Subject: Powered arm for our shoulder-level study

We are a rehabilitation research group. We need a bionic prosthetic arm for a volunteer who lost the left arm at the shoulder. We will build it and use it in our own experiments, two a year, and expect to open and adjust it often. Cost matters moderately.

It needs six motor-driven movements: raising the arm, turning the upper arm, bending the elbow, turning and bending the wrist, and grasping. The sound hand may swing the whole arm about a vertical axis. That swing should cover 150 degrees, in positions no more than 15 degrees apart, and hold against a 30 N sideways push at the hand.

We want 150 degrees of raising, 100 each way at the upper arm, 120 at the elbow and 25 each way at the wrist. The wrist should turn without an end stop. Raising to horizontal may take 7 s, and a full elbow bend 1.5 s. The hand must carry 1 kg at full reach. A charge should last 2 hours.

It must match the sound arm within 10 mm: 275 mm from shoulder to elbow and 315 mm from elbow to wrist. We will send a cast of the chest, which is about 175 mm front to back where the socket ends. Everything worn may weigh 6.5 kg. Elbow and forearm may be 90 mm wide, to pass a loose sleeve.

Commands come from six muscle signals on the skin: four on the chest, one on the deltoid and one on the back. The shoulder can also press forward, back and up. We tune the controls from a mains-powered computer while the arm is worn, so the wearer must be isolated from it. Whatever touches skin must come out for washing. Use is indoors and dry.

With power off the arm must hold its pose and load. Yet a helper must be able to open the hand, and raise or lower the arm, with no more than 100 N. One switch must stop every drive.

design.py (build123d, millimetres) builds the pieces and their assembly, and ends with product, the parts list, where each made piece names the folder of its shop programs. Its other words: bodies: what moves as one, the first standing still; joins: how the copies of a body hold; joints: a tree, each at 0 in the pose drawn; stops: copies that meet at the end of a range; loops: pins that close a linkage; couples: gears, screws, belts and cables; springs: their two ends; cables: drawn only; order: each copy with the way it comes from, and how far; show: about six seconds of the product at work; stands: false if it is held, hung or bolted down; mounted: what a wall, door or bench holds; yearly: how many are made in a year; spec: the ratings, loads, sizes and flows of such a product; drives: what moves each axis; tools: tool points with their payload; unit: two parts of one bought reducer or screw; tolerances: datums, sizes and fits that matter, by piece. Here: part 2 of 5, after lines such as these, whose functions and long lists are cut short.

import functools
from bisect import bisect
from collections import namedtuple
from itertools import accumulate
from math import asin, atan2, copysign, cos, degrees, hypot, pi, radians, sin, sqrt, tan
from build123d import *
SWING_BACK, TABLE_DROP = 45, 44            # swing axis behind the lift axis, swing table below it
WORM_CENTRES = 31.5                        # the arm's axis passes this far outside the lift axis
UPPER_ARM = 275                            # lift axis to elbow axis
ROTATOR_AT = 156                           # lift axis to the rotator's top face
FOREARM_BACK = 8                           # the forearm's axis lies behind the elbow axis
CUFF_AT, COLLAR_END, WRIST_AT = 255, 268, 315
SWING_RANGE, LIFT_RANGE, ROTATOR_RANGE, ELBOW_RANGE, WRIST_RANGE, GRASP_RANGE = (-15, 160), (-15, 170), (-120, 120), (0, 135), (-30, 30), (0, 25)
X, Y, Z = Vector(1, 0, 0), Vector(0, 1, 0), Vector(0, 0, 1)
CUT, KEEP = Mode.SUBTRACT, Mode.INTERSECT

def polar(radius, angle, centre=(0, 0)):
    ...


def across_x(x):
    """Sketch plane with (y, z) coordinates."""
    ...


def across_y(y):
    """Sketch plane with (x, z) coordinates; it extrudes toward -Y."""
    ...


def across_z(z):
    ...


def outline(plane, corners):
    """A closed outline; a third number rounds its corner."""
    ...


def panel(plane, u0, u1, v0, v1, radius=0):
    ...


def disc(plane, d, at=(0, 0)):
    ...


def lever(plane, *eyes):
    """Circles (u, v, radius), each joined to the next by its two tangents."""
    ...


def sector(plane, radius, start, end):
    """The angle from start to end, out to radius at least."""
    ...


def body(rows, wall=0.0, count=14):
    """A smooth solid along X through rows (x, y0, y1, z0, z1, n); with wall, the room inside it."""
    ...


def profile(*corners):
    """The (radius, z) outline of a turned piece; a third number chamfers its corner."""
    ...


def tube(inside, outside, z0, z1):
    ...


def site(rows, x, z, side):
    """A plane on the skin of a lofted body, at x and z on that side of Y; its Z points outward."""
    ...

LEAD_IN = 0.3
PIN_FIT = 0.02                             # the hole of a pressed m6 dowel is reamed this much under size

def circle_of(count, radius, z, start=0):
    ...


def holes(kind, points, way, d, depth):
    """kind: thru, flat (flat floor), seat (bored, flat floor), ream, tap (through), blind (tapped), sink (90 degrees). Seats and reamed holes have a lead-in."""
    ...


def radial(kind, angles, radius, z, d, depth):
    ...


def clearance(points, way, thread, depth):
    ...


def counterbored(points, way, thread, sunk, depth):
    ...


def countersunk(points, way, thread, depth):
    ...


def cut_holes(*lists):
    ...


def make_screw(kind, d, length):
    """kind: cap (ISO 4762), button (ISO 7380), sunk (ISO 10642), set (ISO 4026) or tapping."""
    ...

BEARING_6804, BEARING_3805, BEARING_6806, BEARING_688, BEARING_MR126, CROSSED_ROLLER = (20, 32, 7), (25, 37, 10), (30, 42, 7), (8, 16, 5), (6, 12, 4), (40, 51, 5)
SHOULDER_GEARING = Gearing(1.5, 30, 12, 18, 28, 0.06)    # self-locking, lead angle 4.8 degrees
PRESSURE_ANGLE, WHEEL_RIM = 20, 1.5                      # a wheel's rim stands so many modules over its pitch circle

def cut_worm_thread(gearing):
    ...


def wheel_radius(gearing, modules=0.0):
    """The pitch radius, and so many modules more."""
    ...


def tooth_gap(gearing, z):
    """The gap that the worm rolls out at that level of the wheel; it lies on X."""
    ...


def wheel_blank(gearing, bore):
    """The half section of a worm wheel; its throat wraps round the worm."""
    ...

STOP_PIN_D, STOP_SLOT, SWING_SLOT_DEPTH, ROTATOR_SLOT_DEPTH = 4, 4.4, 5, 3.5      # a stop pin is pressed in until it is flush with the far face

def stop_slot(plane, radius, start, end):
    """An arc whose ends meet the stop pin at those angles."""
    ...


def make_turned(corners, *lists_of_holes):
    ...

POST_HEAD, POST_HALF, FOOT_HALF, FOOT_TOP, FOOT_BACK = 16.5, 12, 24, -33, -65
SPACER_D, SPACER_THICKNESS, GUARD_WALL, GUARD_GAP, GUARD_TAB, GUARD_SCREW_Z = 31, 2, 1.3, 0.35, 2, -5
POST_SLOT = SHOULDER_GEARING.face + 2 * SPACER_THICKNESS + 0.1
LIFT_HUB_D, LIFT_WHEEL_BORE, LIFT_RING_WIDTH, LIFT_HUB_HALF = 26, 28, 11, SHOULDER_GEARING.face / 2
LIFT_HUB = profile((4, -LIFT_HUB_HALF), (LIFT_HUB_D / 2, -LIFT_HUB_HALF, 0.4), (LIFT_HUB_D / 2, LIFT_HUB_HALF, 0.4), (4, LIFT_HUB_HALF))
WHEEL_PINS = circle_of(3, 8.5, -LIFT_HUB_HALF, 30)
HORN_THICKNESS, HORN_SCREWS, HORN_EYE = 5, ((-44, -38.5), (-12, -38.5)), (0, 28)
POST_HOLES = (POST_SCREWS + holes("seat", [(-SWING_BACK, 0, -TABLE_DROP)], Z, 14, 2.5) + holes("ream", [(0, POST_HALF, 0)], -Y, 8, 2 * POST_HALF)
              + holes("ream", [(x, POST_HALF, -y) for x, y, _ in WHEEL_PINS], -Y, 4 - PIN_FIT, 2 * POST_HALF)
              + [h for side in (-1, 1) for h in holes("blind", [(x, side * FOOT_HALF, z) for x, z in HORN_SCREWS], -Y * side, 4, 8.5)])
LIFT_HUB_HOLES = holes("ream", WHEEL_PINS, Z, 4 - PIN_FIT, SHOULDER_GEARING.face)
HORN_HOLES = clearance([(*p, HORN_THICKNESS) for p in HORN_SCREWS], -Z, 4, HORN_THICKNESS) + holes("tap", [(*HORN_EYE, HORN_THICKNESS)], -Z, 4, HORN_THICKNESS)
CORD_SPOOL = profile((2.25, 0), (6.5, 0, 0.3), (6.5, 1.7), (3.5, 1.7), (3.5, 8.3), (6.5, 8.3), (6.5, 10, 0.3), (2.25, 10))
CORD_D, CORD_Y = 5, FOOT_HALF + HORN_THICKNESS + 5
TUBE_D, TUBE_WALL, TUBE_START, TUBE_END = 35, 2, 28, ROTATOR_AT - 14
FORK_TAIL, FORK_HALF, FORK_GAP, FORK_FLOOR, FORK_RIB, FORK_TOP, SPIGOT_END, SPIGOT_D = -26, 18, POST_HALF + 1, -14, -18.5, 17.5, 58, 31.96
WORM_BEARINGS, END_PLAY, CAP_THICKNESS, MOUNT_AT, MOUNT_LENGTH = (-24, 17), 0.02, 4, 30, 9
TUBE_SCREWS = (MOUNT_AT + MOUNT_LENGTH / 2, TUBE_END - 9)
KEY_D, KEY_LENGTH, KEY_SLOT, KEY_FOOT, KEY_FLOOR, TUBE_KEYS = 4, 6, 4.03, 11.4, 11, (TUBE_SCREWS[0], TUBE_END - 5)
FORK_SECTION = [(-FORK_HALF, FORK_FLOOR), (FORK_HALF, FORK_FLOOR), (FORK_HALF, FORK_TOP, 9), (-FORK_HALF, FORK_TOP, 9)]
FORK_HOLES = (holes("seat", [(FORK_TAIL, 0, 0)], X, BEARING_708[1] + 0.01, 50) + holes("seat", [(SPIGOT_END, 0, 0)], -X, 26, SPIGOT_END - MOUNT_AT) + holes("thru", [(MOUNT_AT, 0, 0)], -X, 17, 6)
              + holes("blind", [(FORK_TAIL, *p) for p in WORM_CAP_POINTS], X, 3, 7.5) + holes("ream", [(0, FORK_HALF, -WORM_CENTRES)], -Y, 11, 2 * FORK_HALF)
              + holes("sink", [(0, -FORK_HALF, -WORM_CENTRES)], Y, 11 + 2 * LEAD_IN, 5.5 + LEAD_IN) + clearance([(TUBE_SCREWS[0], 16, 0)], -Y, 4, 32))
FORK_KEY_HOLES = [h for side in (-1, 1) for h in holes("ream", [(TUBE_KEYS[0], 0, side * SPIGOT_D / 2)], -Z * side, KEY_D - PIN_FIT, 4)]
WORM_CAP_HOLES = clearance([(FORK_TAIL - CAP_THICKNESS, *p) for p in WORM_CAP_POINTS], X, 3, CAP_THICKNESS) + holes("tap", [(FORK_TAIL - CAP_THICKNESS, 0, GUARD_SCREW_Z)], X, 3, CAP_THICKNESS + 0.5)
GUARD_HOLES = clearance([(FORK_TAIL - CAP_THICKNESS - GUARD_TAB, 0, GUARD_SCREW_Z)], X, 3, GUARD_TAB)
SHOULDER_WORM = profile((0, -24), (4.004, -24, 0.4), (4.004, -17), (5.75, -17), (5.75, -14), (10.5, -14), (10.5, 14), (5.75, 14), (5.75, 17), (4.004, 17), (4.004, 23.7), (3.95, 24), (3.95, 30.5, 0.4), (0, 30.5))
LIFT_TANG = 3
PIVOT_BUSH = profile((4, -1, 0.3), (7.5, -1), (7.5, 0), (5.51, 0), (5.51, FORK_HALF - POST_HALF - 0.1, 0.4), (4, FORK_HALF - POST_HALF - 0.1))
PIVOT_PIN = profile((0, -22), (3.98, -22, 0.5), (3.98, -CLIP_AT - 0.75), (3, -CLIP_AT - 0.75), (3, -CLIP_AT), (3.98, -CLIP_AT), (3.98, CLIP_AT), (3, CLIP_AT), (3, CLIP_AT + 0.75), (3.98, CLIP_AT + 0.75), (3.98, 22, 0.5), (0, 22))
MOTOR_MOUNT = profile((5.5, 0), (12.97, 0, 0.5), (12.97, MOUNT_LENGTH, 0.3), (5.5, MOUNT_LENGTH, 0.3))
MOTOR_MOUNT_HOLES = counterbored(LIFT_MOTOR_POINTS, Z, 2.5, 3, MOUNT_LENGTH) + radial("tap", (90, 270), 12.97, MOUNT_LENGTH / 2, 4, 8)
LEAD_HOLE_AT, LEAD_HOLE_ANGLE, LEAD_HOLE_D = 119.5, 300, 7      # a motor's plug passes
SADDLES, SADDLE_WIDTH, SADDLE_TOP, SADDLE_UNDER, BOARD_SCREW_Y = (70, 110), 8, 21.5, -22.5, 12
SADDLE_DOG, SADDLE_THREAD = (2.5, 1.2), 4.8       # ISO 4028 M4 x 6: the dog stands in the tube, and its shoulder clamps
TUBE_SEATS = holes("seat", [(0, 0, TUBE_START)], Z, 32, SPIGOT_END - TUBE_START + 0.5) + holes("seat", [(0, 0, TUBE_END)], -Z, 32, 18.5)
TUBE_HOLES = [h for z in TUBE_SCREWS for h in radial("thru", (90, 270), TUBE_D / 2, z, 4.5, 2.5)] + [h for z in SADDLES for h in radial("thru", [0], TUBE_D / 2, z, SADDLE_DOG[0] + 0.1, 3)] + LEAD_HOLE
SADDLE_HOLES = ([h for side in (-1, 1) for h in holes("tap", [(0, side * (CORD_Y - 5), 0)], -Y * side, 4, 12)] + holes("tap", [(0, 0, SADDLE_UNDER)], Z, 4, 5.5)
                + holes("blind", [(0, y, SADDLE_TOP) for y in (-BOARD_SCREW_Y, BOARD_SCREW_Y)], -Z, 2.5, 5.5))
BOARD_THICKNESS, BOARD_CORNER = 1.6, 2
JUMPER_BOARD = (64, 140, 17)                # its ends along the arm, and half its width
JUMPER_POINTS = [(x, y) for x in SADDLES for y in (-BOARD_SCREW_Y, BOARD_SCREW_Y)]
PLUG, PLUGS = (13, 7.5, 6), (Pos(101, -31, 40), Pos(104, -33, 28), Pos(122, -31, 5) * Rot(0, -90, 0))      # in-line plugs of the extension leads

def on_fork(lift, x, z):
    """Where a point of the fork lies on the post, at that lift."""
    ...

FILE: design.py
def make_wheel_post():
    """Its edges are the lift's stops: the fork's ribs land flat on the front ones, and the fork's floor on the back ones."""
    low, high = LIFT_RANGE
    heel = on_fork(high, FORK_TAIL, FORK_FLOOR)
    with BuildPart() as post:
        extrude(outline(across_y(FOOT_HALF), [(FOOT_BACK, -TABLE_DROP), (0, -TABLE_DROP), (0, FOOT_TOP), (FOOT_BACK, FOOT_TOP)]), 2 * FOOT_HALF)
        fillet(post.edges().filter_by(Axis.Z).group_by(Axis.X)[0], 10)
        extrude(disc(across_y(POST_HALF), 2 * POST_HEAD), 2 * POST_HALF)
        extrude(outline(across_y(POST_HALF), [polar(POST_HEAD, 170), on_fork(high, FORK_TAIL + 8, FORK_FLOOR), heel, (heel[0], FOOT_TOP, 7), (-29.5, FOOT_TOP), (-29.5, -TABLE_DROP), (0, -TABLE_DROP),
                                              on_fork(low, TUBE_START + 1, FORK_RIB), (*on_fork(low, 15, FORK_RIB), 7), polar(POST_HEAD, -32)]), 2 * POST_HALF)
        extrude(panel(across_y(POST_SLOT / 2), -35, 20, FOOT_TOP, 20), POST_SLOT, mode=CUT)
        cut_holes(POST_HOLES)
    return post.part


def make_wheel_spacer():
    """It lies between wheel and post, and the guard turns on its rim."""
    with BuildPart() as spacer:
        extrude(disc(Plane.XY, SPACER_D), SPACER_THICKNESS)
        cut_holes(holes("thru", [(0, 0, 0)], Z, 8.3, SPACER_THICKNESS), holes("thru", [p[:2] for p in WHEEL_PINS], Z, 4.3, SPACER_THICKNESS))
    return spacer.part


def make_wheel_guard():
    """A cup that hangs under the fork and swings through the post's slot: it shuts the teeth in, and holds their grease."""
    room, half = wheel_radius(SHOULDER_GEARING, WHEEL_RIM) + 2 * GUARD_GAP, SHOULDER_GEARING.face / 2 + GUARD_GAP
    back, wide = FORK_TAIL - CAP_THICKNESS, half + GUARD_WALL
    with BuildPart() as guard:
        extrude(outline(across_y(wide), [(-room - 0.5, FORK_FLOOR), (back, FORK_FLOOR), (back, GUARD_SCREW_Z + 5), (back - GUARD_TAB, GUARD_SCREW_Z + 5), (back - GUARD_TAB, FORK_FLOOR - 2), (-room - 0.5, FORK_FLOOR - 6)]), 2 * wide)
        for radius, side, mode in ((room + GUARD_WALL, wide, Mode.ADD), (room, half, CUT)):
            extrude(disc(across_y(side), 2 * radius, (0, -WORM_CENTRES)) & panel(across_y(side), -40, 40, -80, -WORM_CENTRES), 2 * side, dir=-Y, mode=mode)
            extrude(panel(across_y(side), -radius, radius, -WORM_CENTRES, FORK_FLOOR), 2 * side, mode=mode)
        extrude(disc(across_y(wide), SPACER_D + 2 * GUARD_GAP, (0, -WORM_CENTRES)), 2 * wide, mode=CUT)
        cut_holes(GUARD_HOLES)
    return guard.part


def make_worm_wheel(gearing, bore):
    gap = Solid.make_loft([tooth_gap(gearing, (gearing.face / 2 + 0.1) * k / 3) for k in range(-3, 4)])
    with BuildPart() as wheel:
        revolve(wheel_blank(gearing, bore), Axis.Z)
        with PolarLocations(0, gearing.teeth, 180 / gearing.teeth):
            add(gap, mode=CUT)
    return wheel.part


def make_shoulder_wheel():
    return make_worm_wheel(SHOULDER_GEARING, LIFT_WHEEL_BORE)


def make_lift_hub():
    return make_turned(LIFT_HUB, LIFT_HUB_HOLES)


def make_worm(gearing, corners, tang):
    """Its end is slotted for the gearmotor's tang."""
    end = max(z for _, z in corners)
    with BuildPart() as worm:
        revolve(outline(Plane.XZ, corners), Axis.Z)
        cut_worm_thread(gearing)
        extrude(panel(across_z(end), -10, 10, -tang / 2, tang / 2), -2 * tang, mode=CUT)
    return worm.part


def make_shoulder_worm():
    return make_worm(SHOULDER_GEARING, SHOULDER_WORM, LIFT_TANG)


def make_cord_horn():
    (x0, z0), (x1, z1) = HORN_SCREWS
    with BuildPart() as horn:
        extrude(outline(Plane.XY, [(x0 - 9, z0 - 5.5, 5), (x1 + 7, z1 - 5.5, 5), (13, 0, 40), (HORN_EYE[0] + 7, HORN_EYE[1] + 8, 6), (HORN_EYE[0] - 8, HORN_EYE[1] + 8, 8), (-26, -14, 30), (x0 - 9, z0 + 6, 6)]), HORN_THICKNESS)
        extrude(disc(Plane.XY, 14), HORN_THICKNESS, mode=CUT)
        cut_holes(HORN_HOLES)
    return horn.part


def make_cord_spool():
    return make_turned(CORD_SPOOL)


def make_elastic_cord(length):
    """A shock cord with an eye at each end, along Z."""
    eye = 3.5 + CORD_D / 2
    with BuildPart() as cord:
        extrude(disc(across_z(eye + 1), CORD_D), length - 2 * eye - 2)
        for z in (0, length):
            with Locations(Plane.XZ.shift_origin((0, 0, z))):
                Torus(eye + 0.2, CORD_D / 2 + 0.2)
    return cord.part


def make_fork():
    with BuildPart() as fork:
        extrude(outline(across_x(FORK_TAIL), FORK_SECTION), TUBE_START - FORK_TAIL)
        extrude(outline(across_y(FORK_HALF), [(FORK_TAIL, FORK_FLOOR), (0, -WORM_CENTRES - 16, 11), (TUBE_START, FORK_RIB), (TUBE_START, FORK_FLOOR)]), 2 * FORK_HALF)
        extrude(panel(across_y(FORK_GAP), -30, 30, -60, FORK_RIB), 2 * FORK_GAP, mode=CUT)
        extrude(panel(across_z(FORK_FLOOR), -40, TUBE_START - 5, -FORK_GAP, FORK_GAP, 5.5), -10, mode=CUT)
        extrude(panel(across_z(FORK_FLOOR), -19, 19, -7, 7, 3.5), 7, mode=CUT)
        extrude(disc(across_x(TUBE_START), SPIGOT_D), SPIGOT_END - TUBE_START)
        chamfer(fork.edges().group_by(Axis.X)[-1], LEAD_IN)
        extrude(panel(across_z(FORK_FLOOR), 0, TUBE_START + 2, -POST_SLOT / 2, POST_SLOT / 2, 3.2), -10, mode=CUT)
        cut_holes(FORK_HOLES, FORK_KEY_HOLES)
    return fork.part


def make_worm_cap():
    with BuildPart() as cap:
        extrude(outline(across_x(FORK_TAIL), FORK_SECTION), -CAP_THICKNESS)
        extrude(disc(across_x(FORK_TAIL), 21.8), WORM_BEARINGS[0] - END_PLAY - FORK_TAIL)
        extrude(disc(across_x(FORK_TAIL + 0.5), 17), 2, mode=CUT)
        cut_holes(WORM_CAP_HOLES)
    return cap.part


def make_pivot_bush():
    return make_turned(PIVOT_BUSH)


def make_pivot_pin():
    return make_turned(PIVOT_PIN)


def make_motor_mount():
    with BuildPart() as mount:
        revolve(outline(Plane.XZ, MOTOR_MOUNT), Axis.Z)
        for side in (-1, 1):
            extrude(panel(Plane.XY, side * KEY_FLOOR, side * TUBE_D / 2, -KEY_SLOT / 2, KEY_SLOT / 2), MOUNT_LENGTH, mode=CUT)
        cut_holes(MOTOR_MOUNT_HOLES)
    return mount.part


def make_arm_tube():
    with BuildPart() as arm:
        revolve(tube(TUBE_D - 2 * TUBE_WALL, TUBE_D, TUBE_START, TUBE_END), Axis.Z)
        for end, key, side in zip((TUBE_START, TUBE_END), TUBE_KEYS, (1, -1)):
            extrude(panel(across_z(end), -TUBE_D, TUBE_D, -KEY_SLOT / 2, KEY_SLOT / 2), key - end + side * (KEY_D / 2 + 0.4), mode=CUT)
        cut_holes(TUBE_SEATS, TUBE_HOLES)
    return arm.part


def make_saddle():
    side, start = CORD_Y - 5, across_x(-SADDLE_WIDTH / 2)
    with BuildPart() as saddle:
        extrude(outline(start, [(-9, SADDLE_UNDER, 8), (9, SADDLE_UNDER, 8), (side, -5), (side, 5), (15.5, SADDLE_TOP), (-15.5, SADDLE_TOP), (-side, 5), (-side, -5)]), SADDLE_WIDTH)
        extrude(disc(start, TUBE_D + 0.2), SADDLE_WIDTH, mode=CUT)
        cut_holes(SADDLE_HOLES)
    return saddle.part


def make_dog_screw():
    dog, long = SADDLE_DOG
    with BuildPart() as screw:
        add(make_screw("set", 4, SADDLE_THREAD))
        extrude(disc(across_z(-SADDLE_THREAD), dog), -long)
    return screw.part


def make_plug():
    """Both halves, latched; the slim one is on the motor's lead."""
    long, wide, high = PLUG
    with BuildPart() as plug:
        extrude(panel(across_x(long / 2), -wide / 2, wide / 2, -high / 2, high / 2, 0.6), -0.6 * long)
        extrude(panel(across_x(-long / 2), 1 - wide / 2, wide / 2 - 1, 1 - high / 2, high / 2 - 1, 0.4), 0.4 * long)
        extrude(outline(across_y(1.5), [(1, high / 2 - 1.4), (1, high / 2 + 0.8), (-4.5, high / 2 + 1.2), (-4.5, high / 2 - 1.4)]), 3)
    return plug.part


def make_board(size, points, wires=()):
    start, end, half = size
    with BuildPart() as board:
        extrude(panel(Plane.XY, start, end, -half, half, BOARD_CORNER), BOARD_THICKNESS)
        cut_holes(holes("thru", points, Z, 2.7, BOARD_THICKNESS), holes("thru", wires, Z, 1.6, BOARD_THICKNESS))
    return board.part


def make_jumper_board():
    return make_board(JUMPER_BOARD, JUMPER_POINTS)


# ---------------------------------------------------------------- A2: upper-arm rotator; Z runs from its top face to the elbow
PLATE_THICKNESS, FLANGE_TOP, RING_TOP, RING_END, BODY_END, SPIGOT_FOOT, SKIRT_END = 7, 8, 14, 41, 63, 76, 54
PLATE_R, RING_R, BODY_R, THREAD_R, WIRE_HOLE_R = 35.5, 36.5, 35, 31.5, 6.5
ROLLER_AT, ROLLER_END = 10.5, 15.5          # the bearing's faces
RING_TEETH, RING_MODULE, RING_SCREW_R, SKIRT_SCREWS_AT, LOOM_HOLE = 108, 0.5, 32, 50.5, (210, 58.4, 8)
ADAPTER_POINTS, FLEXSPLINE_POINTS, ROTATOR_MOTOR_POINTS = circle_of(4, 21, 0, 45), circle_of(6, 12, 0), circle_of(3, 17, ROLLER_END, 30)
ADAPTER = profile((4.5, 2), (6.48, 2, 0.4), (6.48, 0), (26, 0, 0.3), (26, -5, 0.8), (TUBE_D / 2, -5), (TUBE_D / 2, -14), (SPIGOT_D / 2, -14), (SPIGOT_D / 2, -32, 0.8), (10, -32, 0.5), (10, -4), (4.5, -4))
ADAPTER_SCREWS = clearance([(x, y, -5) for x, y, _ in ADAPTER_POINTS], Z, 3, 5)
ADAPTER_HOLES = (ADAPTER_SCREWS + radial("tap", (90, 270), SPIGOT_D / 2, TUBE_SCREWS[1] - ROTATOR_AT, 4, 6.5) + radial("ream", (0, 180), SPIGOT_D / 2, TUBE_KEYS[1] - ROTATOR_AT, KEY_D - PIN_FIT, 7)
                 + radial("thru", [255], TUBE_D / 2, -9.5, LEAD_HOLE_D, 8.5))
TOP_PLATE = profile((WIRE_HOLE_R, 0, 0.4), (PLATE_R, 0, 1), (PLATE_R, PLATE_THICKNESS, 0.4), (23.3, PLATE_THICKNESS), (23.3, ROLLER_AT - 0.5), (21.6, ROLLER_AT - 0.5), (21.6, ROLLER_AT), (20.005, ROLLER_AT),
                    (20.005, ROLLER_END - 0.05, 0.4), (WIRE_HOLE_R, ROLLER_END - 0.05, 0.4))
TOP_PLATE_HOLES = counterbored(FLEXSPLINE_POINTS, Z, 4, 4.2, ROLLER_END) + holes("blind", ADAPTER_POINTS, Z, 3, 6)
ROTATOR_FLANGE = profile((23.75, FLANGE_TOP), (PLATE_R, FLANGE_TOP, 0.3), (PLATE_R, 11), (RING_R, 11, 0.3), (RING_R, RING_TOP), (28.9, RING_TOP), (28.9, ROLLER_END, 0.3), (25.495, ROLLER_END, 0.3), (25.495, ROLLER_AT), (23.75, ROLLER_AT))
RING_POINTS = circle_of(8, RING_SCREW_R, FLANGE_TOP, 22.5)
RING_SCREWS = counterbored(RING_POINTS, Z, 2.5, 2.8, RING_TOP - FLANGE_TOP)
ROTATOR_FLANGE_HOLES = RING_SCREWS + holes("ream", [(RING_SCREW_R, 0, FLANGE_TOP)], Z, STOP_PIN_D - PIN_FIT, RING_TOP - FLANGE_TOP)
# Eight screws tie the flange to the body through brass sleeves that are potted in the ring, so that the arm hangs on metal alone
RING_SLEEVE_D, RING_SLEEVE_BORE, SKIRT_R, EPOXY_GAP = 4, 2.7, 29.8, 0.1
RING_SLEEVE = profile((RING_SLEEVE_BORE / 2, 0), (RING_SLEEVE_D / 2, 0), (RING_SLEEVE_D / 2, RING_END - RING_TOP), (RING_SLEEVE_BORE / 2, RING_END - RING_TOP))
RING_GEAR = profile((29, RING_TOP), (RING_R, RING_TOP), (RING_R, RING_END, 0.6), (SKIRT_R, RING_END), (SKIRT_R, SKIRT_END, 0.5), (23.75, SKIRT_END), (23.75, ROLLER_END), (29, ROLLER_END))
RING_GEAR_HOLES = holes("thru", [(x, y, RING_TOP) for x, y, _ in RING_POINTS], Z, RING_SLEEVE_D + 2 * EPOXY_GAP, RING_END - RING_TOP)
# The body backs the working teeth, and takes their torque through epoxy that is injected at six ports. Short set screws plug the ports flush, are locked by the epoxy, and stay 1.2 clear of the ring
SKIRT_ANGLES, PORT_SCREW_LENGTH = range(0, 360, 60), 4
ROTATOR_BODY = profile((SKIRT_R + EPOXY_GAP, RING_END), (BODY_R, RING_END), (BODY_R, BODY_END, 0.5), (30.6, BODY_END), (30.6, BODY_END + 2.5), (THREAD_R, BODY_END + 2.5), (THREAD_R, SPIGOT_FOOT, 0.7), (28, SPIGOT_FOOT, 0.4),
                       (28, LOOM_HOLE[1]), (SKIRT_R + EPOXY_GAP, LOOM_HOLE[1]))
ROTATOR_BODY_THREADS = holes("blind", [(x, y, RING_END) for x, y, _ in RING_POINTS], Z, 2.5, 6)
ROTATOR_BODY_HOLES = radial("tap", SKIRT_ANGLES, BODY_R, SKIRT_SCREWS_AT, 3, 5.3) + radial("thru", LOOM_HOLE[:1], BODY_R, *LOOM_HOLE[1:], 7.6)
NECK_PIN_D, NECK_PIN_AT, NECK_PIN_SLOT = 3, 72.5, 3.05      # two radial pins carry the rotator's torque into the elbow, and clock it
LOOM_SLOT = 4.5                             # the looms are laid sideways into body and neck, with their plugs on
CUP_FLOOR, CUP_R, ROTATOR_STACK = 20.5, 26.3, ((42, 14), (38, 8), (30, 6))      # diameter and length of motor, planetary stage and back-lock
WAVE_AT = CUP_FLOOR + sum(length for _, length in ROTATOR_STACK) + 0.5
FLEXSPLINE_HOLES = holes("tap", [(x, y, ROLLER_END) for x, y, _ in FLEXSPLINE_POINTS], Z, 4, CUP_FLOOR - ROLLER_END) + countersunk(ROTATOR_MOTOR_POINTS, Z, 2.5, CUP_FLOOR - ROLLER_END)
ROTATOR_MOTOR_HOLES = holes("blind", [(x, y, CUP_FLOOR) for x, y, _ in ROTATOR_MOTOR_POINTS], Z, 2.5, 4.5)


def make_rotator_adapter():
    return make_turned(ADAPTER, ADAPTER_HOLES)


def make_top_plate():
    with BuildPart() as plate:
        revolve(outline(Plane.XZ, TOP_PLATE), Axis.Z)
        extrude(stop_slot(across_z(PLATE_THICKNESS), RING_SCREW_R, *ROTATOR_RANGE), -ROTATOR_SLOT_DEPTH, mode=CUT)
        cut_holes(TOP_PLATE_HOLES)
    return plate.part


def make_rotator_flange():
    return make_turned(ROTATOR_FLANGE, ROTATOR_FLANGE_HOLES)


def make_ring_gear():
    """The circular spline."""
    pitch_r, step = RING_TEETH * RING_MODULE / 2, 360 / RING_TEETH
    flanks = ((-1, 0.36), (1.25, 0.13), (1.25, -0.13), (-1, -0.36))
    with BuildPart() as ring:
        revolve(outline(Plane.XZ, RING_GEAR), Axis.Z)
        extrude(outline(across_z(SKIRT_END), [polar(pitch_r + out * RING_MODULE, (k - side) * step) for k in range(RING_TEETH) for out, side in flanks]), CUP_FLOOR - 1.3 - SKIRT_END, mode=CUT)
        cut_holes(RING_GEAR_HOLES)
    return ring.part


def make_ring_sleeve():
    return make_turned(RING_SLEEVE)


def make_rotator_body():
    with BuildPart() as rotator:
        revolve(outline(Plane.XZ, ROTATOR_BODY), Axis.Z)
        extrude(panel(across_z(NECK_PIN_AT - NECK_PIN_D / 2 - 0.5), -BODY_R, BODY_R, -NECK_PIN_SLOT / 2, NECK_PIN_SLOT / 2), 10, mode=CUT)
        extrude(Rot(0, 0, LOOM_HOLE[0]) * panel(across_z(LOOM_HOLE[1] + 3), 0, BODY_R + 1, -LOOM_SLOT / 2, LOOM_SLOT / 2), 20, mode=CUT)
        cut_holes(ROTATOR_BODY_HOLES, ROTATOR_BODY_THREADS)
    return rotator.part


def make_rotator_flexspline():
    """106 teeth, not drawn"""
    return make_turned(profile((3.5, ROLLER_END - 2), (6.48, ROLLER_END - 2), (6.48, ROLLER_END), (21.6, ROLLER_END), (21.6, CUP_FLOOR - 0.8), (CUP_R, CUP_FLOOR - 0.8), (CUP_R, SKIRT_END), (CUP_R - 0.7, SKIRT_END),
                               (CUP_R - 0.7, CUP_FLOOR), (3.5, CUP_FLOOR)), FLEXSPLINE_HOLES)


def make_rotator_motor():
    with BuildPart() as motor:
        for (d, length), start in zip(ROTATOR_STACK, accumulate((length for _, length in ROTATOR_STACK), initial=CUP_FLOOR)):
            extrude(disc(across_z(start), d), length)
        cut_holes(holes("flat", [(0, 0, WAVE_AT)], -Z, 6.1, 12), ROTATOR_MOTOR_HOLES)
    return motor.part


def flatted(plane, d, flat):
    """A circle with a flat on +X."""
    return (disc(plane, d) & panel(plane, -d, d / 2 - flat, -d, d)).face()


def make_rotator_shaft():
    with BuildPart() as shaft:
        extrude(disc(across_z(WAVE_AT), 6), -11.95)
        extrude(flatted(across_z(WAVE_AT), 6, 0.5), SKIRT_END - WAVE_AT)
    return shaft.part


def make_wave_generator(radius, width, bore):
    with BuildPart() as wave:
        revolve(outline(Plane.XZ, [(0, 0), (radius, 0), (radius, width), (radius - 5, width), (radius - 5, width - 2), (bore, width - 2), (bore, width), (0, width)]), Axis.Z)
        extrude(flatted(Plane.XY, bore, 0.5), width, mode=CUT)
    return wave.part


# ---------------------------------------------------------------- A3: elbow
COLLAR_R, COLLAR_START, COLLAR_LIP, COLLAR_FOOT, COLLAR_NOTCHES = 34.5, 65, 78.5, 81, 16
CASE_R, CASE_FLAT, SPLINE_START, SPLINE_END, CASE_END, CHEEK_AT, CHEEK_THICKNESS = 30, 27.5, -13.5, -8.5, 17, 31.5, 3
NECK_FLOOR, NECK_END, NECK_PAD = 82, 86, (13, -8, 15)
NECK_FOOT = UPPER_ARM - ROTATOR_AT - CASE_FLAT
NECK_POINTS, NECK_LOOM_Y = [(side * x, y) for side in (-1, 1) for x, y in ((4.5, -3.5), (8, 10.5))], 19.5
ELBOW_COLLAR = profile((THREAD_R, COLLAR_START), (COLLAR_R, COLLAR_START, 0.6), (COLLAR_R, COLLAR_FOOT, 1), (28.2, COLLAR_FOOT, 0.3), (28.2, COLLAR_LIP), (31.8, COLLAR_LIP), (31.8, SPIGOT_FOOT), (THREAD_R, SPIGOT_FOOT))
ELBOW_NECK = profile((24.6, SPIGOT_FOOT - 7), (27.97, SPIGOT_FOOT - 7, 0.5), (27.97, SPIGOT_FOOT), (30.2, SPIGOT_FOOT), (30.2, COLLAR_LIP), (28, COLLAR_LIP), (28, NECK_END, 0.5), (20.5, NECK_END), (20.5, NECK_FOOT), (0, NECK_FOOT), (0, NECK_FLOOR), (24.6, NECK_FLOOR))
NECK_SCREWS = clearance([(*p, NECK_FLOOR) for p in NECK_POINTS], Z, 4, NECK_FOOT - NECK_FLOOR)
NECK_HOLES = NECK_SCREWS + holes("thru", [(0, NECK_LOOM_Y, NECK_FLOOR)], Z, 8, NECK_END - NECK_FLOOR)
NECK_PIN_HOLES = radial("ream", (0, 180), 28, NECK_PIN_AT, NECK_PIN_D - PIN_FIT, 4)
# Gear set CSD-17-2A: circular spline 8 x M3 on 54, flexspline 8 x M4 on 19.5, wave generator 4 x M3 on 21 round a 15 bore.
SPLINE_SCREW_R, CUP_SCREW_R, WAVE_SCREW_R, WAVE_BORE, WAVE_WEB, GEAR_SCREWS = 27, 9.75, 10.5, 15, 3, 8
END_CAP_SCREW_R, HUB_SCREW_R, STAGGER = 24.5, 12.2, 180 / GEAR_SCREWS
# A crescent on the gear case stops the elbow: its ends meet two shoulders of the drive cheek, at these angles of the forearm.
ELBOW_STOP, CHEEK_SHOULDERS = (21.3, 23.8, 0.2 - CHEEK_AT - CHEEK_THICKNESS), (-72, 18)
GEAR_CASE_FACE, HUB_END, OUTPUT_BEARING_AT, STATOR_START, STATOR_END, CLUTCH_AT, ROTOR_BEARINGS, SENSOR_AT = -22, -21, -29.5, -1, 12, 12.6, (-6.5, 20), 26
MOTOR_CASE = profile((24, SPLINE_END, 0.3), (CASE_R, SPLINE_END, 0.3), (CASE_R, CASE_END, 0.5), (19.02, CASE_END, 0.5), (19.02, STATOR_START), (17, STATOR_START), (17, -1.5), (7.995, -1.5, 0.3), (7.995, ROTOR_BEARINGS[0]), (6.5, ROTOR_BEARINGS[0]), (6.5, -7.4), (24, -7.4))
MOTOR_CASE_HOLES = (holes("blind", circle_of(GEAR_SCREWS, SPLINE_SCREW_R, SPLINE_END, STAGGER), Z, 3, 7.5) + holes("blind", circle_of(4, END_CAP_SCREW_R, CASE_END, 45), -Z, 3, 6)
                    + holes("blind", [(-CASE_FLAT, x, y) for x, y in NECK_POINTS], X, 4, 7.6))
GEAR_CASE = profile((20.99, OUTPUT_BEARING_AT + 0.4), (ELBOW_STOP[0], OUTPUT_BEARING_AT), (ELBOW_STOP[0], ELBOW_STOP[2], 0.3), (*ELBOW_STOP[1:], 0.3), (ELBOW_STOP[1], GEAR_CASE_FACE),
                    (CASE_R, GEAR_CASE_FACE), (CASE_R, SPLINE_START, 0.3), (24, SPLINE_START, 0.3), (24, SPLINE_START - 1.2), (22.4, SPLINE_START - 1.2),
                    (22.4, -21.5), (19.5, -21.5), (19.5, OUTPUT_BEARING_AT + 7), (20.99, OUTPUT_BEARING_AT + 7))
GEAR_CASE_HOLES = clearance(circle_of(GEAR_SCREWS, SPLINE_SCREW_R, GEAR_CASE_FACE, STAGGER), Z, 3, SPLINE_START - GEAR_CASE_FACE)
OUTPUT_HUB = profile((3, -CHEEK_AT - 2.5), (4.98, -CHEEK_AT - 2.5, 0.4), (4.98, -CHEEK_AT), (16.5, -CHEEK_AT, 0.3), (16.5, OUTPUT_BEARING_AT), (15.005, OUTPUT_BEARING_AT), (15.005, HUB_END, 0.5), (5.48, HUB_END), (5.48, HUB_END + 2, 0.4), (3, HUB_END + 2))
OUTPUT_HUB_HOLES = holes("tap", circle_of(GEAR_SCREWS, HUB_SCREW_R, -CHEEK_AT), Z, 3, CHEEK_AT + HUB_END) + holes("tap", circle_of(GEAR_SCREWS, CUP_SCREW_R, -CHEEK_AT, STAGGER), Z, 4, CHEEK_AT + HUB_END)
CUP_SCREWS = clearance(circle_of(GEAR_SCREWS, CUP_SCREW_R, HUB_END + 2.4, STAGGER), -Z, 4, 2.4)
WAVE_HUB_END, WAVE_HUB_PILOT = SPLINE_END + 0.5, 6.8
WAVE_HUB = profile((WAVE_HUB_PILOT / 2, SPLINE_START), (WAVE_BORE / 2 - 0.01, SPLINE_START, 0.3), (WAVE_BORE / 2 - 0.01, SPLINE_START + WAVE_WEB), (15, SPLINE_START + WAVE_WEB, 0.3), (15, WAVE_HUB_END, 0.3), (WAVE_HUB_PILOT / 2, WAVE_HUB_END))
WAVE_HUB_HOLES = countersunk(circle_of(4, WAVE_SCREW_R, WAVE_HUB_END, 45), -Z, 3, WAVE_HUB_END - SPLINE_START - WAVE_WEB)
ELBOW_WAVE_HOLES = holes("tap", circle_of(4, WAVE_SCREW_R, WAVE_WEB, 45), -Z, 3, WAVE_WEB)
ROTOR_SHAFT = profile((0, SPLINE_START), (3.985, SPLINE_START, 0.4), (3.985, SPLINE_END + 0.5), (4.003, SPLINE_END + 1.5), (4.003, -1.5), (5, -1.5), (5, -0.5), (3.98, -0.5), (3.98, CLUTCH_AT), (3.485, CLUTCH_AT), (3.485, ROTOR_BEARINGS[1]), (3.004, ROTOR_BEARINGS[1]), (3.004, ROTOR_BEARINGS[1] + 4, 0.4), (0, ROTOR_BEARINGS[1] + 4))
SHAFT_FLATS = ((3.48, SPLINE_START, WAVE_HUB_END), (2.98, CLUTCH_AT, ROTOR_BEARINGS[1]))
ROTOR_SLEEVE = profile((4, -0.45, 0.3), (6.98, -0.45, 0.4), (6.98, CLUTCH_AT - 0.05), (4, CLUTCH_AT - 0.05))
CLUTCH_DOG = (4, 2)
JOURNAL_R = 5.96                           # the idler bush closes by 0.02 as it is pressed in, which leaves 0.06 of play
REAR_SEAT_R = (BEARING_MR126[1] + 0.01) / 2      # the front bearing locates the rotor; the rear one's outer ring slides in the end cap
END_CAP = profile((11.02, STATOR_END + 0.2, 0.3), (19, STATOR_END + 0.2, 0.4), (19, CASE_END), (28.5, CASE_END), (28.5, 20, 0.4), (14, 20), (14, 23, 0.5), (11, 23), (11, SENSOR_AT), (JOURNAL_R, SENSOR_AT), (JOURNAL_R, CHEEK_AT + CHEEK_THICKNESS, 0.5),
                  (0, CHEEK_AT + CHEEK_THICKNESS), (0, 25), (4.7, 25), (4.7, ROTOR_BEARINGS[1] + 4.1), (REAR_SEAT_R, ROTOR_BEARINGS[1] + 4.1), (REAR_SEAT_R, CLUTCH_AT + 7, 0.3), (11.02, CLUTCH_AT + 7))
END_CAP_HOLES = clearance(circle_of(4, END_CAP_SCREW_R, 20, 45), -Z, 3, 3)
IDLER_BUSH = profile((6, SENSOR_AT + 0.1, 0.3), (7.38, SENSOR_AT + 0.1, 0.3), (7.38, CHEEK_AT), (7.015, CHEEK_AT), (7.015, CHEEK_AT + CHEEK_THICKNESS, 0.3), (6, CHEEK_AT + CHEEK_THICKNESS))
BARREL_R, BARREL_HALF, EAR_R, ELBOW_HALF, SHELL_WALL = 33, 24, 30.5, 38, 2
COVER_SCREWS = [(-28, z) for z in (-21.5, 21.5)]


def make_elbow_collar():
    with BuildPart() as collar:
        revolve(outline(Plane.XZ, ELBOW_COLLAR), Axis.Z)
        with Locations((0, 0, (COLLAR_START + COLLAR_FOOT) / 2)), PolarLocations(COLLAR_R + 1.1, COLLAR_NOTCHES):
            Cylinder(2.2, COLLAR_FOOT - COLLAR_START, mode=CUT)
    return collar.part


def make_elbow_neck():
    half, near, far = NECK_PAD
    with BuildPart() as neck:
        revolve(outline(Plane.XZ, ELBOW_NECK), Axis.Z)
        split(bisect_by=across_z(NECK_END), keep=Keep.BOTTOM)
        extrude(panel(across_z(NECK_END), -half, half, near, far, 4), NECK_FOOT - NECK_END)
        extrude(panel(across_z(NECK_END), -LOOM_SLOT / 2, LOOM_SLOT / 2, NECK_LOOM_Y, BODY_R), -20, mode=CUT)
        cut_holes(NECK_HOLES, NECK_PIN_HOLES)
    return neck.part


def make_motor_case():
    with BuildPart() as case:
        revolve(outline(Plane.XZ, MOTOR_CASE), Axis.Z)
        split(bisect_by=across_x(-CASE_FLAT))
        cut_holes(MOTOR_CASE_HOLES)
    return case.part


def make_gear_case():
    first, last = (end + shoulder for end, shoulder in zip(ELBOW_RANGE, CHEEK_SHOULDERS))
    with BuildPart() as case:
        revolve(outline(Plane.XZ, GEAR_CASE), Axis.Z)
        extrude(sector(across_z(OUTPUT_BEARING_AT), CASE_R, -last, -first), -10, mode=CUT)
        cut_holes(GEAR_CASE_HOLES)
    return case.part


def make_wave_hub():
    """It carries the elbow's wave generator on the rotor shaft's flat."""
    with BuildPart() as hub:
        revolve(outline(Plane.XZ, WAVE_HUB), Axis.Z)
        extrude(flatted(across_z(SPLINE_START), 8, 0.5), WAVE_HUB_END - SPLINE_START, mode=CUT)
        cut_holes(WAVE_HUB_HOLES)
    return hub.part


def make_elbow_wave_generator():
    width = SPLINE_END - SPLINE_START
    return make_turned(profile((WAVE_BORE / 2, 0), (21.15, 0), (21.15, width), (16, width), (16, WAVE_WEB), (WAVE_BORE / 2, WAVE_WEB)), ELBOW_WAVE_HOLES)


def make_output_hub():
    return make_turned(OUTPUT_HUB, OUTPUT_HUB_HOLES)


def make_rotor_shaft():
    with BuildPart() as shaft:
        revolve(outline(Plane.XZ, ROTOR_SHAFT), Axis.Z)
        for x, start, end in SHAFT_FLATS:
            extrude(panel(across_z(start), x, 6, -6, 6), end - start, mode=CUT)
    return shaft.part


def make_rotor_sleeve():
    """It carries the magnets, turns freely on the shaft and drives it through the clutch."""
    wide, deep = CLUTCH_DOG
    with BuildPart() as sleeve:
        revolve(outline(Plane.XZ, ROTOR_SLEEVE), Axis.Z)
        extrude(panel(across_z(CLUTCH_AT), -8, 8, -wide / 2, wide / 2), -deep, mode=CUT)
    return sleeve.part


def make_end_cap():
    with BuildPart() as cap:
        revolve(outline(Plane.XZ, END_CAP), Axis.Z)
        extrude(panel(across_z(STATOR_END), -40, -14.5, -7, 7, 4), 10, mode=CUT)
        cut_holes(END_CAP_HOLES)
    return cap.part


def make_idler_bush():
    return make_turned(IDLER_BUSH)


def make_circular_spline():
    return make_turned(profile((21.8, SPLINE_START - 1), (23.98, SPLINE_START - 1), (23.98, SPLINE_START), (CASE_R, SPLINE_START), (CASE_R, SPLINE_END), (23.98, SPLINE_END), (23.98, SPLINE_END + 1), (21.8, SPLINE_END + 1)),
                       clearance(circle_of(GEAR_SCREWS, SPLINE_SCREW_R, SPLINE_START, STAGGER), Z, 3, SPLINE_END - SPLINE_START))


def make_elbow_flexspline():
    return make_turned(profile((5.5, HUB_END), (21.7, HUB_END), (21.7, SPLINE_END), (21.2, SPLINE_END), (21.2, HUB_END + 0.5), (13.6, HUB_END + 0.5), (13.6, HUB_END + 2.4), (5.5, HUB_END + 2.4)), CUP_SCREWS)


def make_clutch_hub():
    """The locking star on the shaft's flat, and the release cage with two dogs."""
    wide, deep = CLUTCH_DOG
    with BuildPart() as hub:
        extrude(disc(across_z(CLUTCH_AT), 16), 6.8)
        extrude(flatted(across_z(CLUTCH_AT), 7, 0.5), 7, mode=CUT)
        for way in (-1, 1):
            extrude(panel(across_z(CLUTCH_AT), way * 4.3, way * 6.6, 0.03 - wide / 2, wide / 2 - 0.03), 0.2 - deep)
    return hub.part


def make_elbow_cover(side):
    """Half of the beige housing; the halves meet in the middle of the barrel."""
    start, (half, near, far) = COLLAR_FOOT + 0.3 - UPPER_ARM + ROTATOR_AT, NECK_PAD
    floor = NECK_END + 0.2 - UPPER_ARM + ROTATOR_AT
    with BuildPart() as cover:
        extrude(disc(across_x(start), 64), -start)
        extrude(disc(across_y(40), 2 * EAR_R + 1.4), 80, mode=CUT)
        extrude(panel(across_y(40), -12, 0, -40, 40), 80, mode=CUT)
        extrude(disc(across_y(BARREL_HALF), 2 * BARREL_R), 2 * BARREL_HALF)
        extrude(disc(across_y(40), 2 * CASE_R + 0.4), 80, mode=CUT)
        extrude(disc(across_x(start), 56.4), floor - start, mode=CUT)
        extrude(panel(across_x(floor), near - 0.2, far + 0.2, -half - 0.2, half + 0.2), 10, mode=CUT)
        extrude(panel(across_x(floor), far, 25, -6, 6), 10, mode=CUT)
        split(bisect_by=across_y(0), keep=Keep.BOTTOM if side > 0 else Keep.TOP)
        chamfer(cover.edges().filter_by(GeomType.CIRCLE).filter_by(lambda e: abs(e.radius - BARREL_R) < 0.01 and abs(e.center().Y) < 0.01), 0.4)
        points = [(x, 0, z) for x, z in COVER_SCREWS]
        if side > 0:
            cut_holes(holes("thru", points, Y, 3.3, 8), holes("flat", [(x, 8, z) for x, _, z in points], Y, 6.2, 30))
        else:
            cut_holes(holes("thru", points, -Y, 2.3, 10))
    return cover.part


def make_inner_elbow_cover():
    return make_elbow_cover(-1)


def make_outer_elbow_cover():
    return make_elbow_cover(1)


# ---------------------------------------------------------------- forearm; X runs to the wrist, Z to the front
FOREARM_ROWS = ((9, -38, 38, -38, 15, 3.4), (45, -38, 38, -43, 14, 3.1), (85, -37.5, 37.5, -46, 16, 2.6), (125, -36, 36, -46.5, 21, 2.3), (165, -33, 33, -42.5, 23, 2.1), (212, -29.5, 29.5, -38, 22, 2),
                (CUFF_AT, -28, 28, -36, 20, 2), (COLLAR_END, -28, 28, -36, 20, 2))
SCOOP_R, HATCH_HALF, HATCH_END, HATCH_SCREW_X, HATCH_LEDGE = 37.5, 19.5, 146, 138, 17.5
SHELL_SCREW, SHELL_WASHER = (38.5, -14), (15, 7.5, 2)
FRAME_START, FRAME_BAR_END, FRAME_END, FRAME_TOP, FRAME_FLOOR, FRAME_UNDER, FRAME_HALF, FRAME_RIB = 45, 75.5, 195, -13, -16, -25, 21, -5
# Cheeks and frame are screwed up on a mandrel through both elbow bores; then the holes of two dowels a side are reamed through them, and keep the bores in line
CHEEK_POINTS, CHEEK_PINS, CHEEK_PIN = [(x, -19) for x in (55.5, 65)], [(x, -19) for x in (48.2, 72.3)], (3, 8)
BATTERY, BATTERY_AT, BATTERY_PLUG = (66, 35, 19), 63, (6, 7, 15, -4.5, 4.5)      # the plug: length, y and z
MAIN_BOARD, MAIN_POINTS, MAIN_LEVEL = (76, 172, 25), [(82, -12), (92, 3.5), (166, -12), (166, 12)], -19
MAIN_BOSSES = [(x, -y) for x, y in MAIN_POINTS]      # the board hangs face down
WRIST_BOARD, WRIST_POINTS, WRIST_LEVEL = (137, 191, 17), [(141, -13), (141, 13), (187, -13), (187, 13)], -10
MAIN_SOCKETS = {"battery": (157, 17), "switch": (159.5, -5), "signals": (103, -20.5), "motors": (129, -20), "elbow motor": (117, 20), "elbow sensors": (80.5, 0), "wrist board": (167, 0), "grasp": (153, -20), "tuning": (79.5, 19)}
WIRE_PITCH = 5.4                            # of the soldered leads
ELBOW_BRIDGE, GAP_PAD = (MAIN_SOCKETS["elbow motor"][0], 9.5), 16      # a pad behind the elbow's bridge leads its heat into the frame

WRIST_SOCKETS = {"supply": (141.5, 1), "rotation": (186.5, 4), "flexion": (186.5, -4)}
SWITCH_SITE, SWITCH = site(FOREARM_ROWS, 112, 2, 1), (13.5, 8.5)
COLLAR_SCREW_AT = -9
COLLAR_SCREWS = [h for side in (-1, 1) for h in countersunk([(COLLAR_END + COLLAR_SCREW_AT, side * FOREARM_ROWS[-1][2], -FOREARM_BACK)], -Y * side, 3, 3.5)]
# Gains and thresholds are set through the jack while the arm is worn. It takes a four-pole 3.5 mm plug, 14 long; a ring nut on its M6 x 0.5 bush clamps it in the shell
JACK_SITE, JACK_PLUG, JACK_D, JACK_BODY_D, JACK_DEPTH, JACK_PANEL, JACK_NUT = site(FOREARM_ROWS, 138, 13, -1).offset(0.1), (3.5, 14), 6, 8, 16, 2.6, (9, 1.6)
PULL_LOOP = (103, 10, 9, 0.6)               # place, width, height and thickness
FRAME_HOLES = ([h for side in (-1, 1) for h in holes("blind", [(x, side * CHEEK_AT, z) for x, z in CHEEK_POINTS], -Y * side, 4, 10.5)]
               + [h for side in (-1, 1) for h in holes("ream", [(x, side * CHEEK_AT, z) for x, z in CHEEK_PINS], -Y * side, CHEEK_PIN[0] - PIN_FIT, 7)]
               + holes("tap", [(*p, MAIN_LEVEL) for p in MAIN_BOSSES], Z, 2.5, FRAME_TOP - MAIN_LEVEL) + holes("tap", [(*p, WRIST_LEVEL) for p in WRIST_POINTS], -Z, 2.5, WRIST_LEVEL - FRAME_FLOOR))
HUB_SCREWS = countersunk([(x, -CHEEK_AT - CHEEK_THICKNESS, z) for x, z, _ in circle_of(GEAR_SCREWS, HUB_SCREW_R, 0)], Y, 3, CHEEK_THICKNESS)


def cheek_screws(side):
    return countersunk([(x, side * (CHEEK_AT + CHEEK_THICKNESS), z) for x, z in CHEEK_POINTS], -Y * side, 4, CHEEK_THICKNESS)


def cheek_holes(side):
    face = side * (CHEEK_AT + CHEEK_THICKNESS)
    return (cheek_screws(side) + holes("tap", [(SHELL_SCREW[0], face, SHELL_SCREW[1])], -Y * side, 3, CHEEK_THICKNESS) + holes("ream", [(x, face, z) for x, z in CHEEK_PINS], -Y * side, CHEEK_PIN[0], CHEEK_THICKNESS)
            + holes("ream", [(0, face, 0)], -Y * side, 10 if side < 0 else 14, CHEEK_THICKNESS) + (HUB_SCREWS if side < 0 else []))


def make_cheek(side):
    plane = across_y(side * (CHEEK_AT + CHEEK_THICKNESS / 2))
    with BuildPart() as cheek:
        extrude(lever(plane, (0, 0, 17), (30, -15, 10), (70, -17.5, 7.5)), CHEEK_THICKNESS / 2, both=True)
        if side < 0:
            extrude(disc(plane, 2 * ELBOW_STOP[1]) & sector(plane, CASE_R, *CHEEK_SHOULDERS), CHEEK_THICKNESS / 2, both=True)
        cut_holes(cheek_holes(side))
    return cheek.part


def make_drive_cheek():
    return make_cheek(-1)


def make_idler_cheek():
    return make_cheek(1)


def make_forearm_frame():
    long, wide, _ = BATTERY
    with BuildPart() as frame:
        extrude(panel(across_z(FRAME_TOP), FRAME_START, FRAME_BAR_END, -CHEEK_AT, CHEEK_AT), FRAME_UNDER - FRAME_TOP)
        extrude(panel(across_z(FRAME_FLOOR), BATTERY_AT - 5, FRAME_END, -FRAME_HALF, FRAME_HALF, 4), FRAME_RIB - FRAME_FLOOR)
        extrude(panel(across_z(FRAME_TOP), BATTERY_AT - 0.2, BATTERY_AT + long + 0.2, -wide / 2 - 0.2, wide / 2 + 0.2, 3.2), 10, mode=CUT)
        extrude(panel(across_z(FRAME_TOP), BATTERY_AT + long + 3, FRAME_END + 10, -18, 18, 3.2), 10, mode=CUT)
        for x, y in WRIST_POINTS:
            extrude(panel(across_z(FRAME_TOP), x - 3, x + 3, copysign(10, y), copysign(FRAME_HALF, y), 2), WRIST_LEVEL - FRAME_TOP)
        for point in MAIN_BOSSES:
            extrude(disc(across_z(FRAME_FLOOR), 6, point), MAIN_LEVEL - FRAME_FLOOR)
        extrude(panel(across_z(FRAME_UNDER), FRAME_START - 10, FRAME_BAR_END - 6, -16, 16, 5), FRAME_FLOOR - FRAME_UNDER, mode=CUT)
        cut_holes(FRAME_HOLES)
        with Locations(*(Plane(h.at + h.way * h.depth, z_dir=h.way) for h in FRAME_HOLES if h.kind == "ream")):      # the drill's point
            Cone(0.45 * CHEEK_PIN[0], 0, 0.28 * CHEEK_PIN[0], align=(Align.CENTER, Align.CENTER, Align.MIN), mode=CUT)
    return frame.part


@functools.cache
def scoop(radius):
    """The room that collar and rotator need at the end of the elbow's travel."""
    plane = Plane(origin=(0, 0, 0), x_dir=Y, z_dir=Vector(-cos(radians(ELBOW_RANGE[1])), 0, sin(radians(ELBOW_RANGE[1]))))
    with BuildPart() as room:
        extrude(disc(plane, 2 * radius), 160)
        extrude(panel(plane, -radius, radius, 0, 80), 160)
    return room.part


def hatch_outline(gap):
    return outline(across_z(FRAME_UNDER), [(0, -HATCH_HALF - gap), (HATCH_END + gap, -HATCH_HALF - gap, 14), (HATCH_END + gap, HATCH_HALF + gap, 14), (0, HATCH_HALF + gap)])


def make_forearm_shell():
    long, wide, thick = SHELL_WASHER
    with BuildPart() as room:
        add(body(FOREARM_ROWS, SHELL_WALL))
        extrude(panel(across_x(COLLAR_END - 30), -40, 40, -50, 40), 40, mode=CUT)
        extrude(disc(across_x(COLLAR_END - 31), 50.2, (0, -FOREARM_BACK)), 40)
        for side in (-1, 1):
            extrude(panel(across_y(side * (CHEEK_AT + CHEEK_THICKNESS + 2.6)), SHELL_SCREW[0] - 7, SHELL_SCREW[0] + 12, SHELL_SCREW[1] - 6, SHELL_SCREW[1] + 6), 2.5, both=True, mode=CUT)
            extrude(panel(across_x(FRAME_END - 8), side * (FRAME_HALF + 0.2), side * 40, FRAME_FLOOR - 4, FRAME_RIB + 4), 8, mode=CUT)
            for z0, z1 in ((FRAME_FLOOR - 4, FRAME_FLOOR - 0.2), (FRAME_RIB + 0.2, FRAME_RIB + 4)):
                extrude(panel(across_x(FRAME_END - 8), side * 18, side * 40, z0, z1), 8, mode=CUT)
    with BuildPart() as shell:
        add(body(FOREARM_ROWS))
        extrude(panel(SWITCH_SITE.offset(0.6), -10, 10, -7, 7, 3), -2.2)
        add(room.part, mode=CUT)
        extrude(disc(JACK_SITE, JACK_NUT[0] + 1), -JACK_PANEL)
        add(scoop(SCOOP_R), mode=CUT)
        extrude(disc(across_y(BARREL_HALF + 0.6), 2 * BARREL_R + 1.2), 2 * BARREL_HALF + 1.2, mode=CUT)
        extrude(disc(across_y(50), 2 * EAR_R + 0.3), 100, mode=CUT)
        with BuildPart(mode=CUT):
            extrude(hatch_outline(0.2), 60)
            split(bisect_by=across_z(0))
        with BuildPart():
            extrude(panel(across_z(HATCH_LEDGE - 7), HATCH_SCREW_X - 6, HATCH_END + 4, -6, 6, 2), 7)
            extrude(panel(across_z(HATCH_LEDGE), HATCH_END + 0.4, HATCH_END + 4, -6, 6), 3.6)
        cut_holes(holes("thru", [(HATCH_SCREW_X, 0, HATCH_LEDGE)], -Z, 4, 7), COLLAR_SCREWS)
        extrude(panel(SWITCH_SITE.offset(2), -SWITCH[0] / 2 - 0.1, SWITCH[0] / 2 + 0.1, -SWITCH[1] / 2 - 0.1, SWITCH[1] / 2 + 0.1), -8, mode=CUT)
        extrude(disc(JACK_SITE, JACK_D + 0.2), -JACK_PANEL, mode=CUT)
        for side in (-1, 1):
            extrude(washer_outline(across_y(side * (ELBOW_HALF + 1)), 0.2), thick + 1, both=True, mode=CUT)
            cut_holes(clearance([(SHELL_SCREW[0], side * ELBOW_HALF, SHELL_SCREW[1])], -Y * side, 3, 5))
    return shell.part


def washer_outline(plane, gap=0.0):
    (x, z), (long, wide, _) = SHELL_SCREW, SHELL_WASHER
    return panel(plane, x - 5 - gap, x - 5 + long + gap, z - wide / 2 - gap, z + wide / 2 + gap, wide / 2 + gap - 0.05)


def make_shell_washer():
    with BuildPart() as washer:
        extrude(washer_outline(Plane.XY), SHELL_WASHER[2] / 2, both=True)
        cut_holes(clearance([(*SHELL_SCREW, -SHELL_WASHER[2] / 2)], Z, 3, SHELL_WASHER[2]))
    return washer.part


def make_battery_hatch():
    """The front panel and the floor of the elbow's crease."""
    with BuildPart() as crease:
        add(scoop(SCOOP_R + 1.6))
        add(body(FOREARM_ROWS, SHELL_WALL + 0.3), mode=KEEP)
        extrude(panel(across_z(-40), 0, 120, -30.5, 30.5), 80, mode=KEEP)
    with BuildPart() as hatch:
        extrude(hatch_outline(0), 60)
        split(bisect_by=across_z(0))
        add(body(FOREARM_ROWS), mode=KEEP)
        with BuildPart(mode=CUT):
            add(body(FOREARM_ROWS, SHELL_WALL))
            add(scoop(SCOOP_R + 1.5), mode=CUT)
            extrude(disc(across_z(HATCH_LEDGE), 10, (HATCH_SCREW_X, 0)), 10, mode=CUT)
            for x in (88, 118):
                extrude(panel(across_z(FRAME_TOP + BATTERY[2] + 0.1), x - 1, x + 1, -12, 12), 30, mode=CUT)
        add(crease.part)
        add(scoop(SCOOP_R), mode=CUT)
        extrude(disc(across_y(50), 2 * BARREL_R + 8), 100, mode=CUT)
        cut_holes(clearance([(HATCH_SCREW_X, 0, HATCH_LEDGE)], Z, 3, 10), holes("flat", [(HATCH_SCREW_X, 0, HATCH_LEDGE + 3.5)], Z, 7, 10))
    return hatch.part


def make_ear_cap(side):
    """The round face at each side of the elbow; a piece of its own, so that the shell slides on"""
    out = lambda corners: [(r, side * y, *rest) for r, y, *rest in corners]
    glue = CHEEK_AT + CHEEK_THICKNESS + 0.1
    with BuildPart() as cap:
        revolve(outline(Plane.XY, out([(0, ELBOW_HALF), (EAR_R, ELBOW_HALF, 4), (EAR_R, BARREL_HALF + 0.6), (EAR_R - SHELL_WALL, BARREL_HALF + 0.6), (EAR_R - SHELL_WALL, ELBOW_HALF - SHELL_WALL, 2),
                                       (17, ELBOW_HALF - SHELL_WALL), (17, glue), (8, glue), (8, ELBOW_HALF - SHELL_WALL), (0, ELBOW_HALF - SHELL_WALL)])), Axis.Y)
        extrude(outline(across_y(side * BARREL_HALF), [polar(22, -62), polar(40, -56), polar(40, -3), polar(22, 6)]), -side * (glue + 0.2 - BARREL_HALF), mode=CUT)
    return cap.part


def make_inner_ear_cap():
    return make_ear_cap(-1)


def make_outer_ear_cap():
    return make_ear_cap(1)
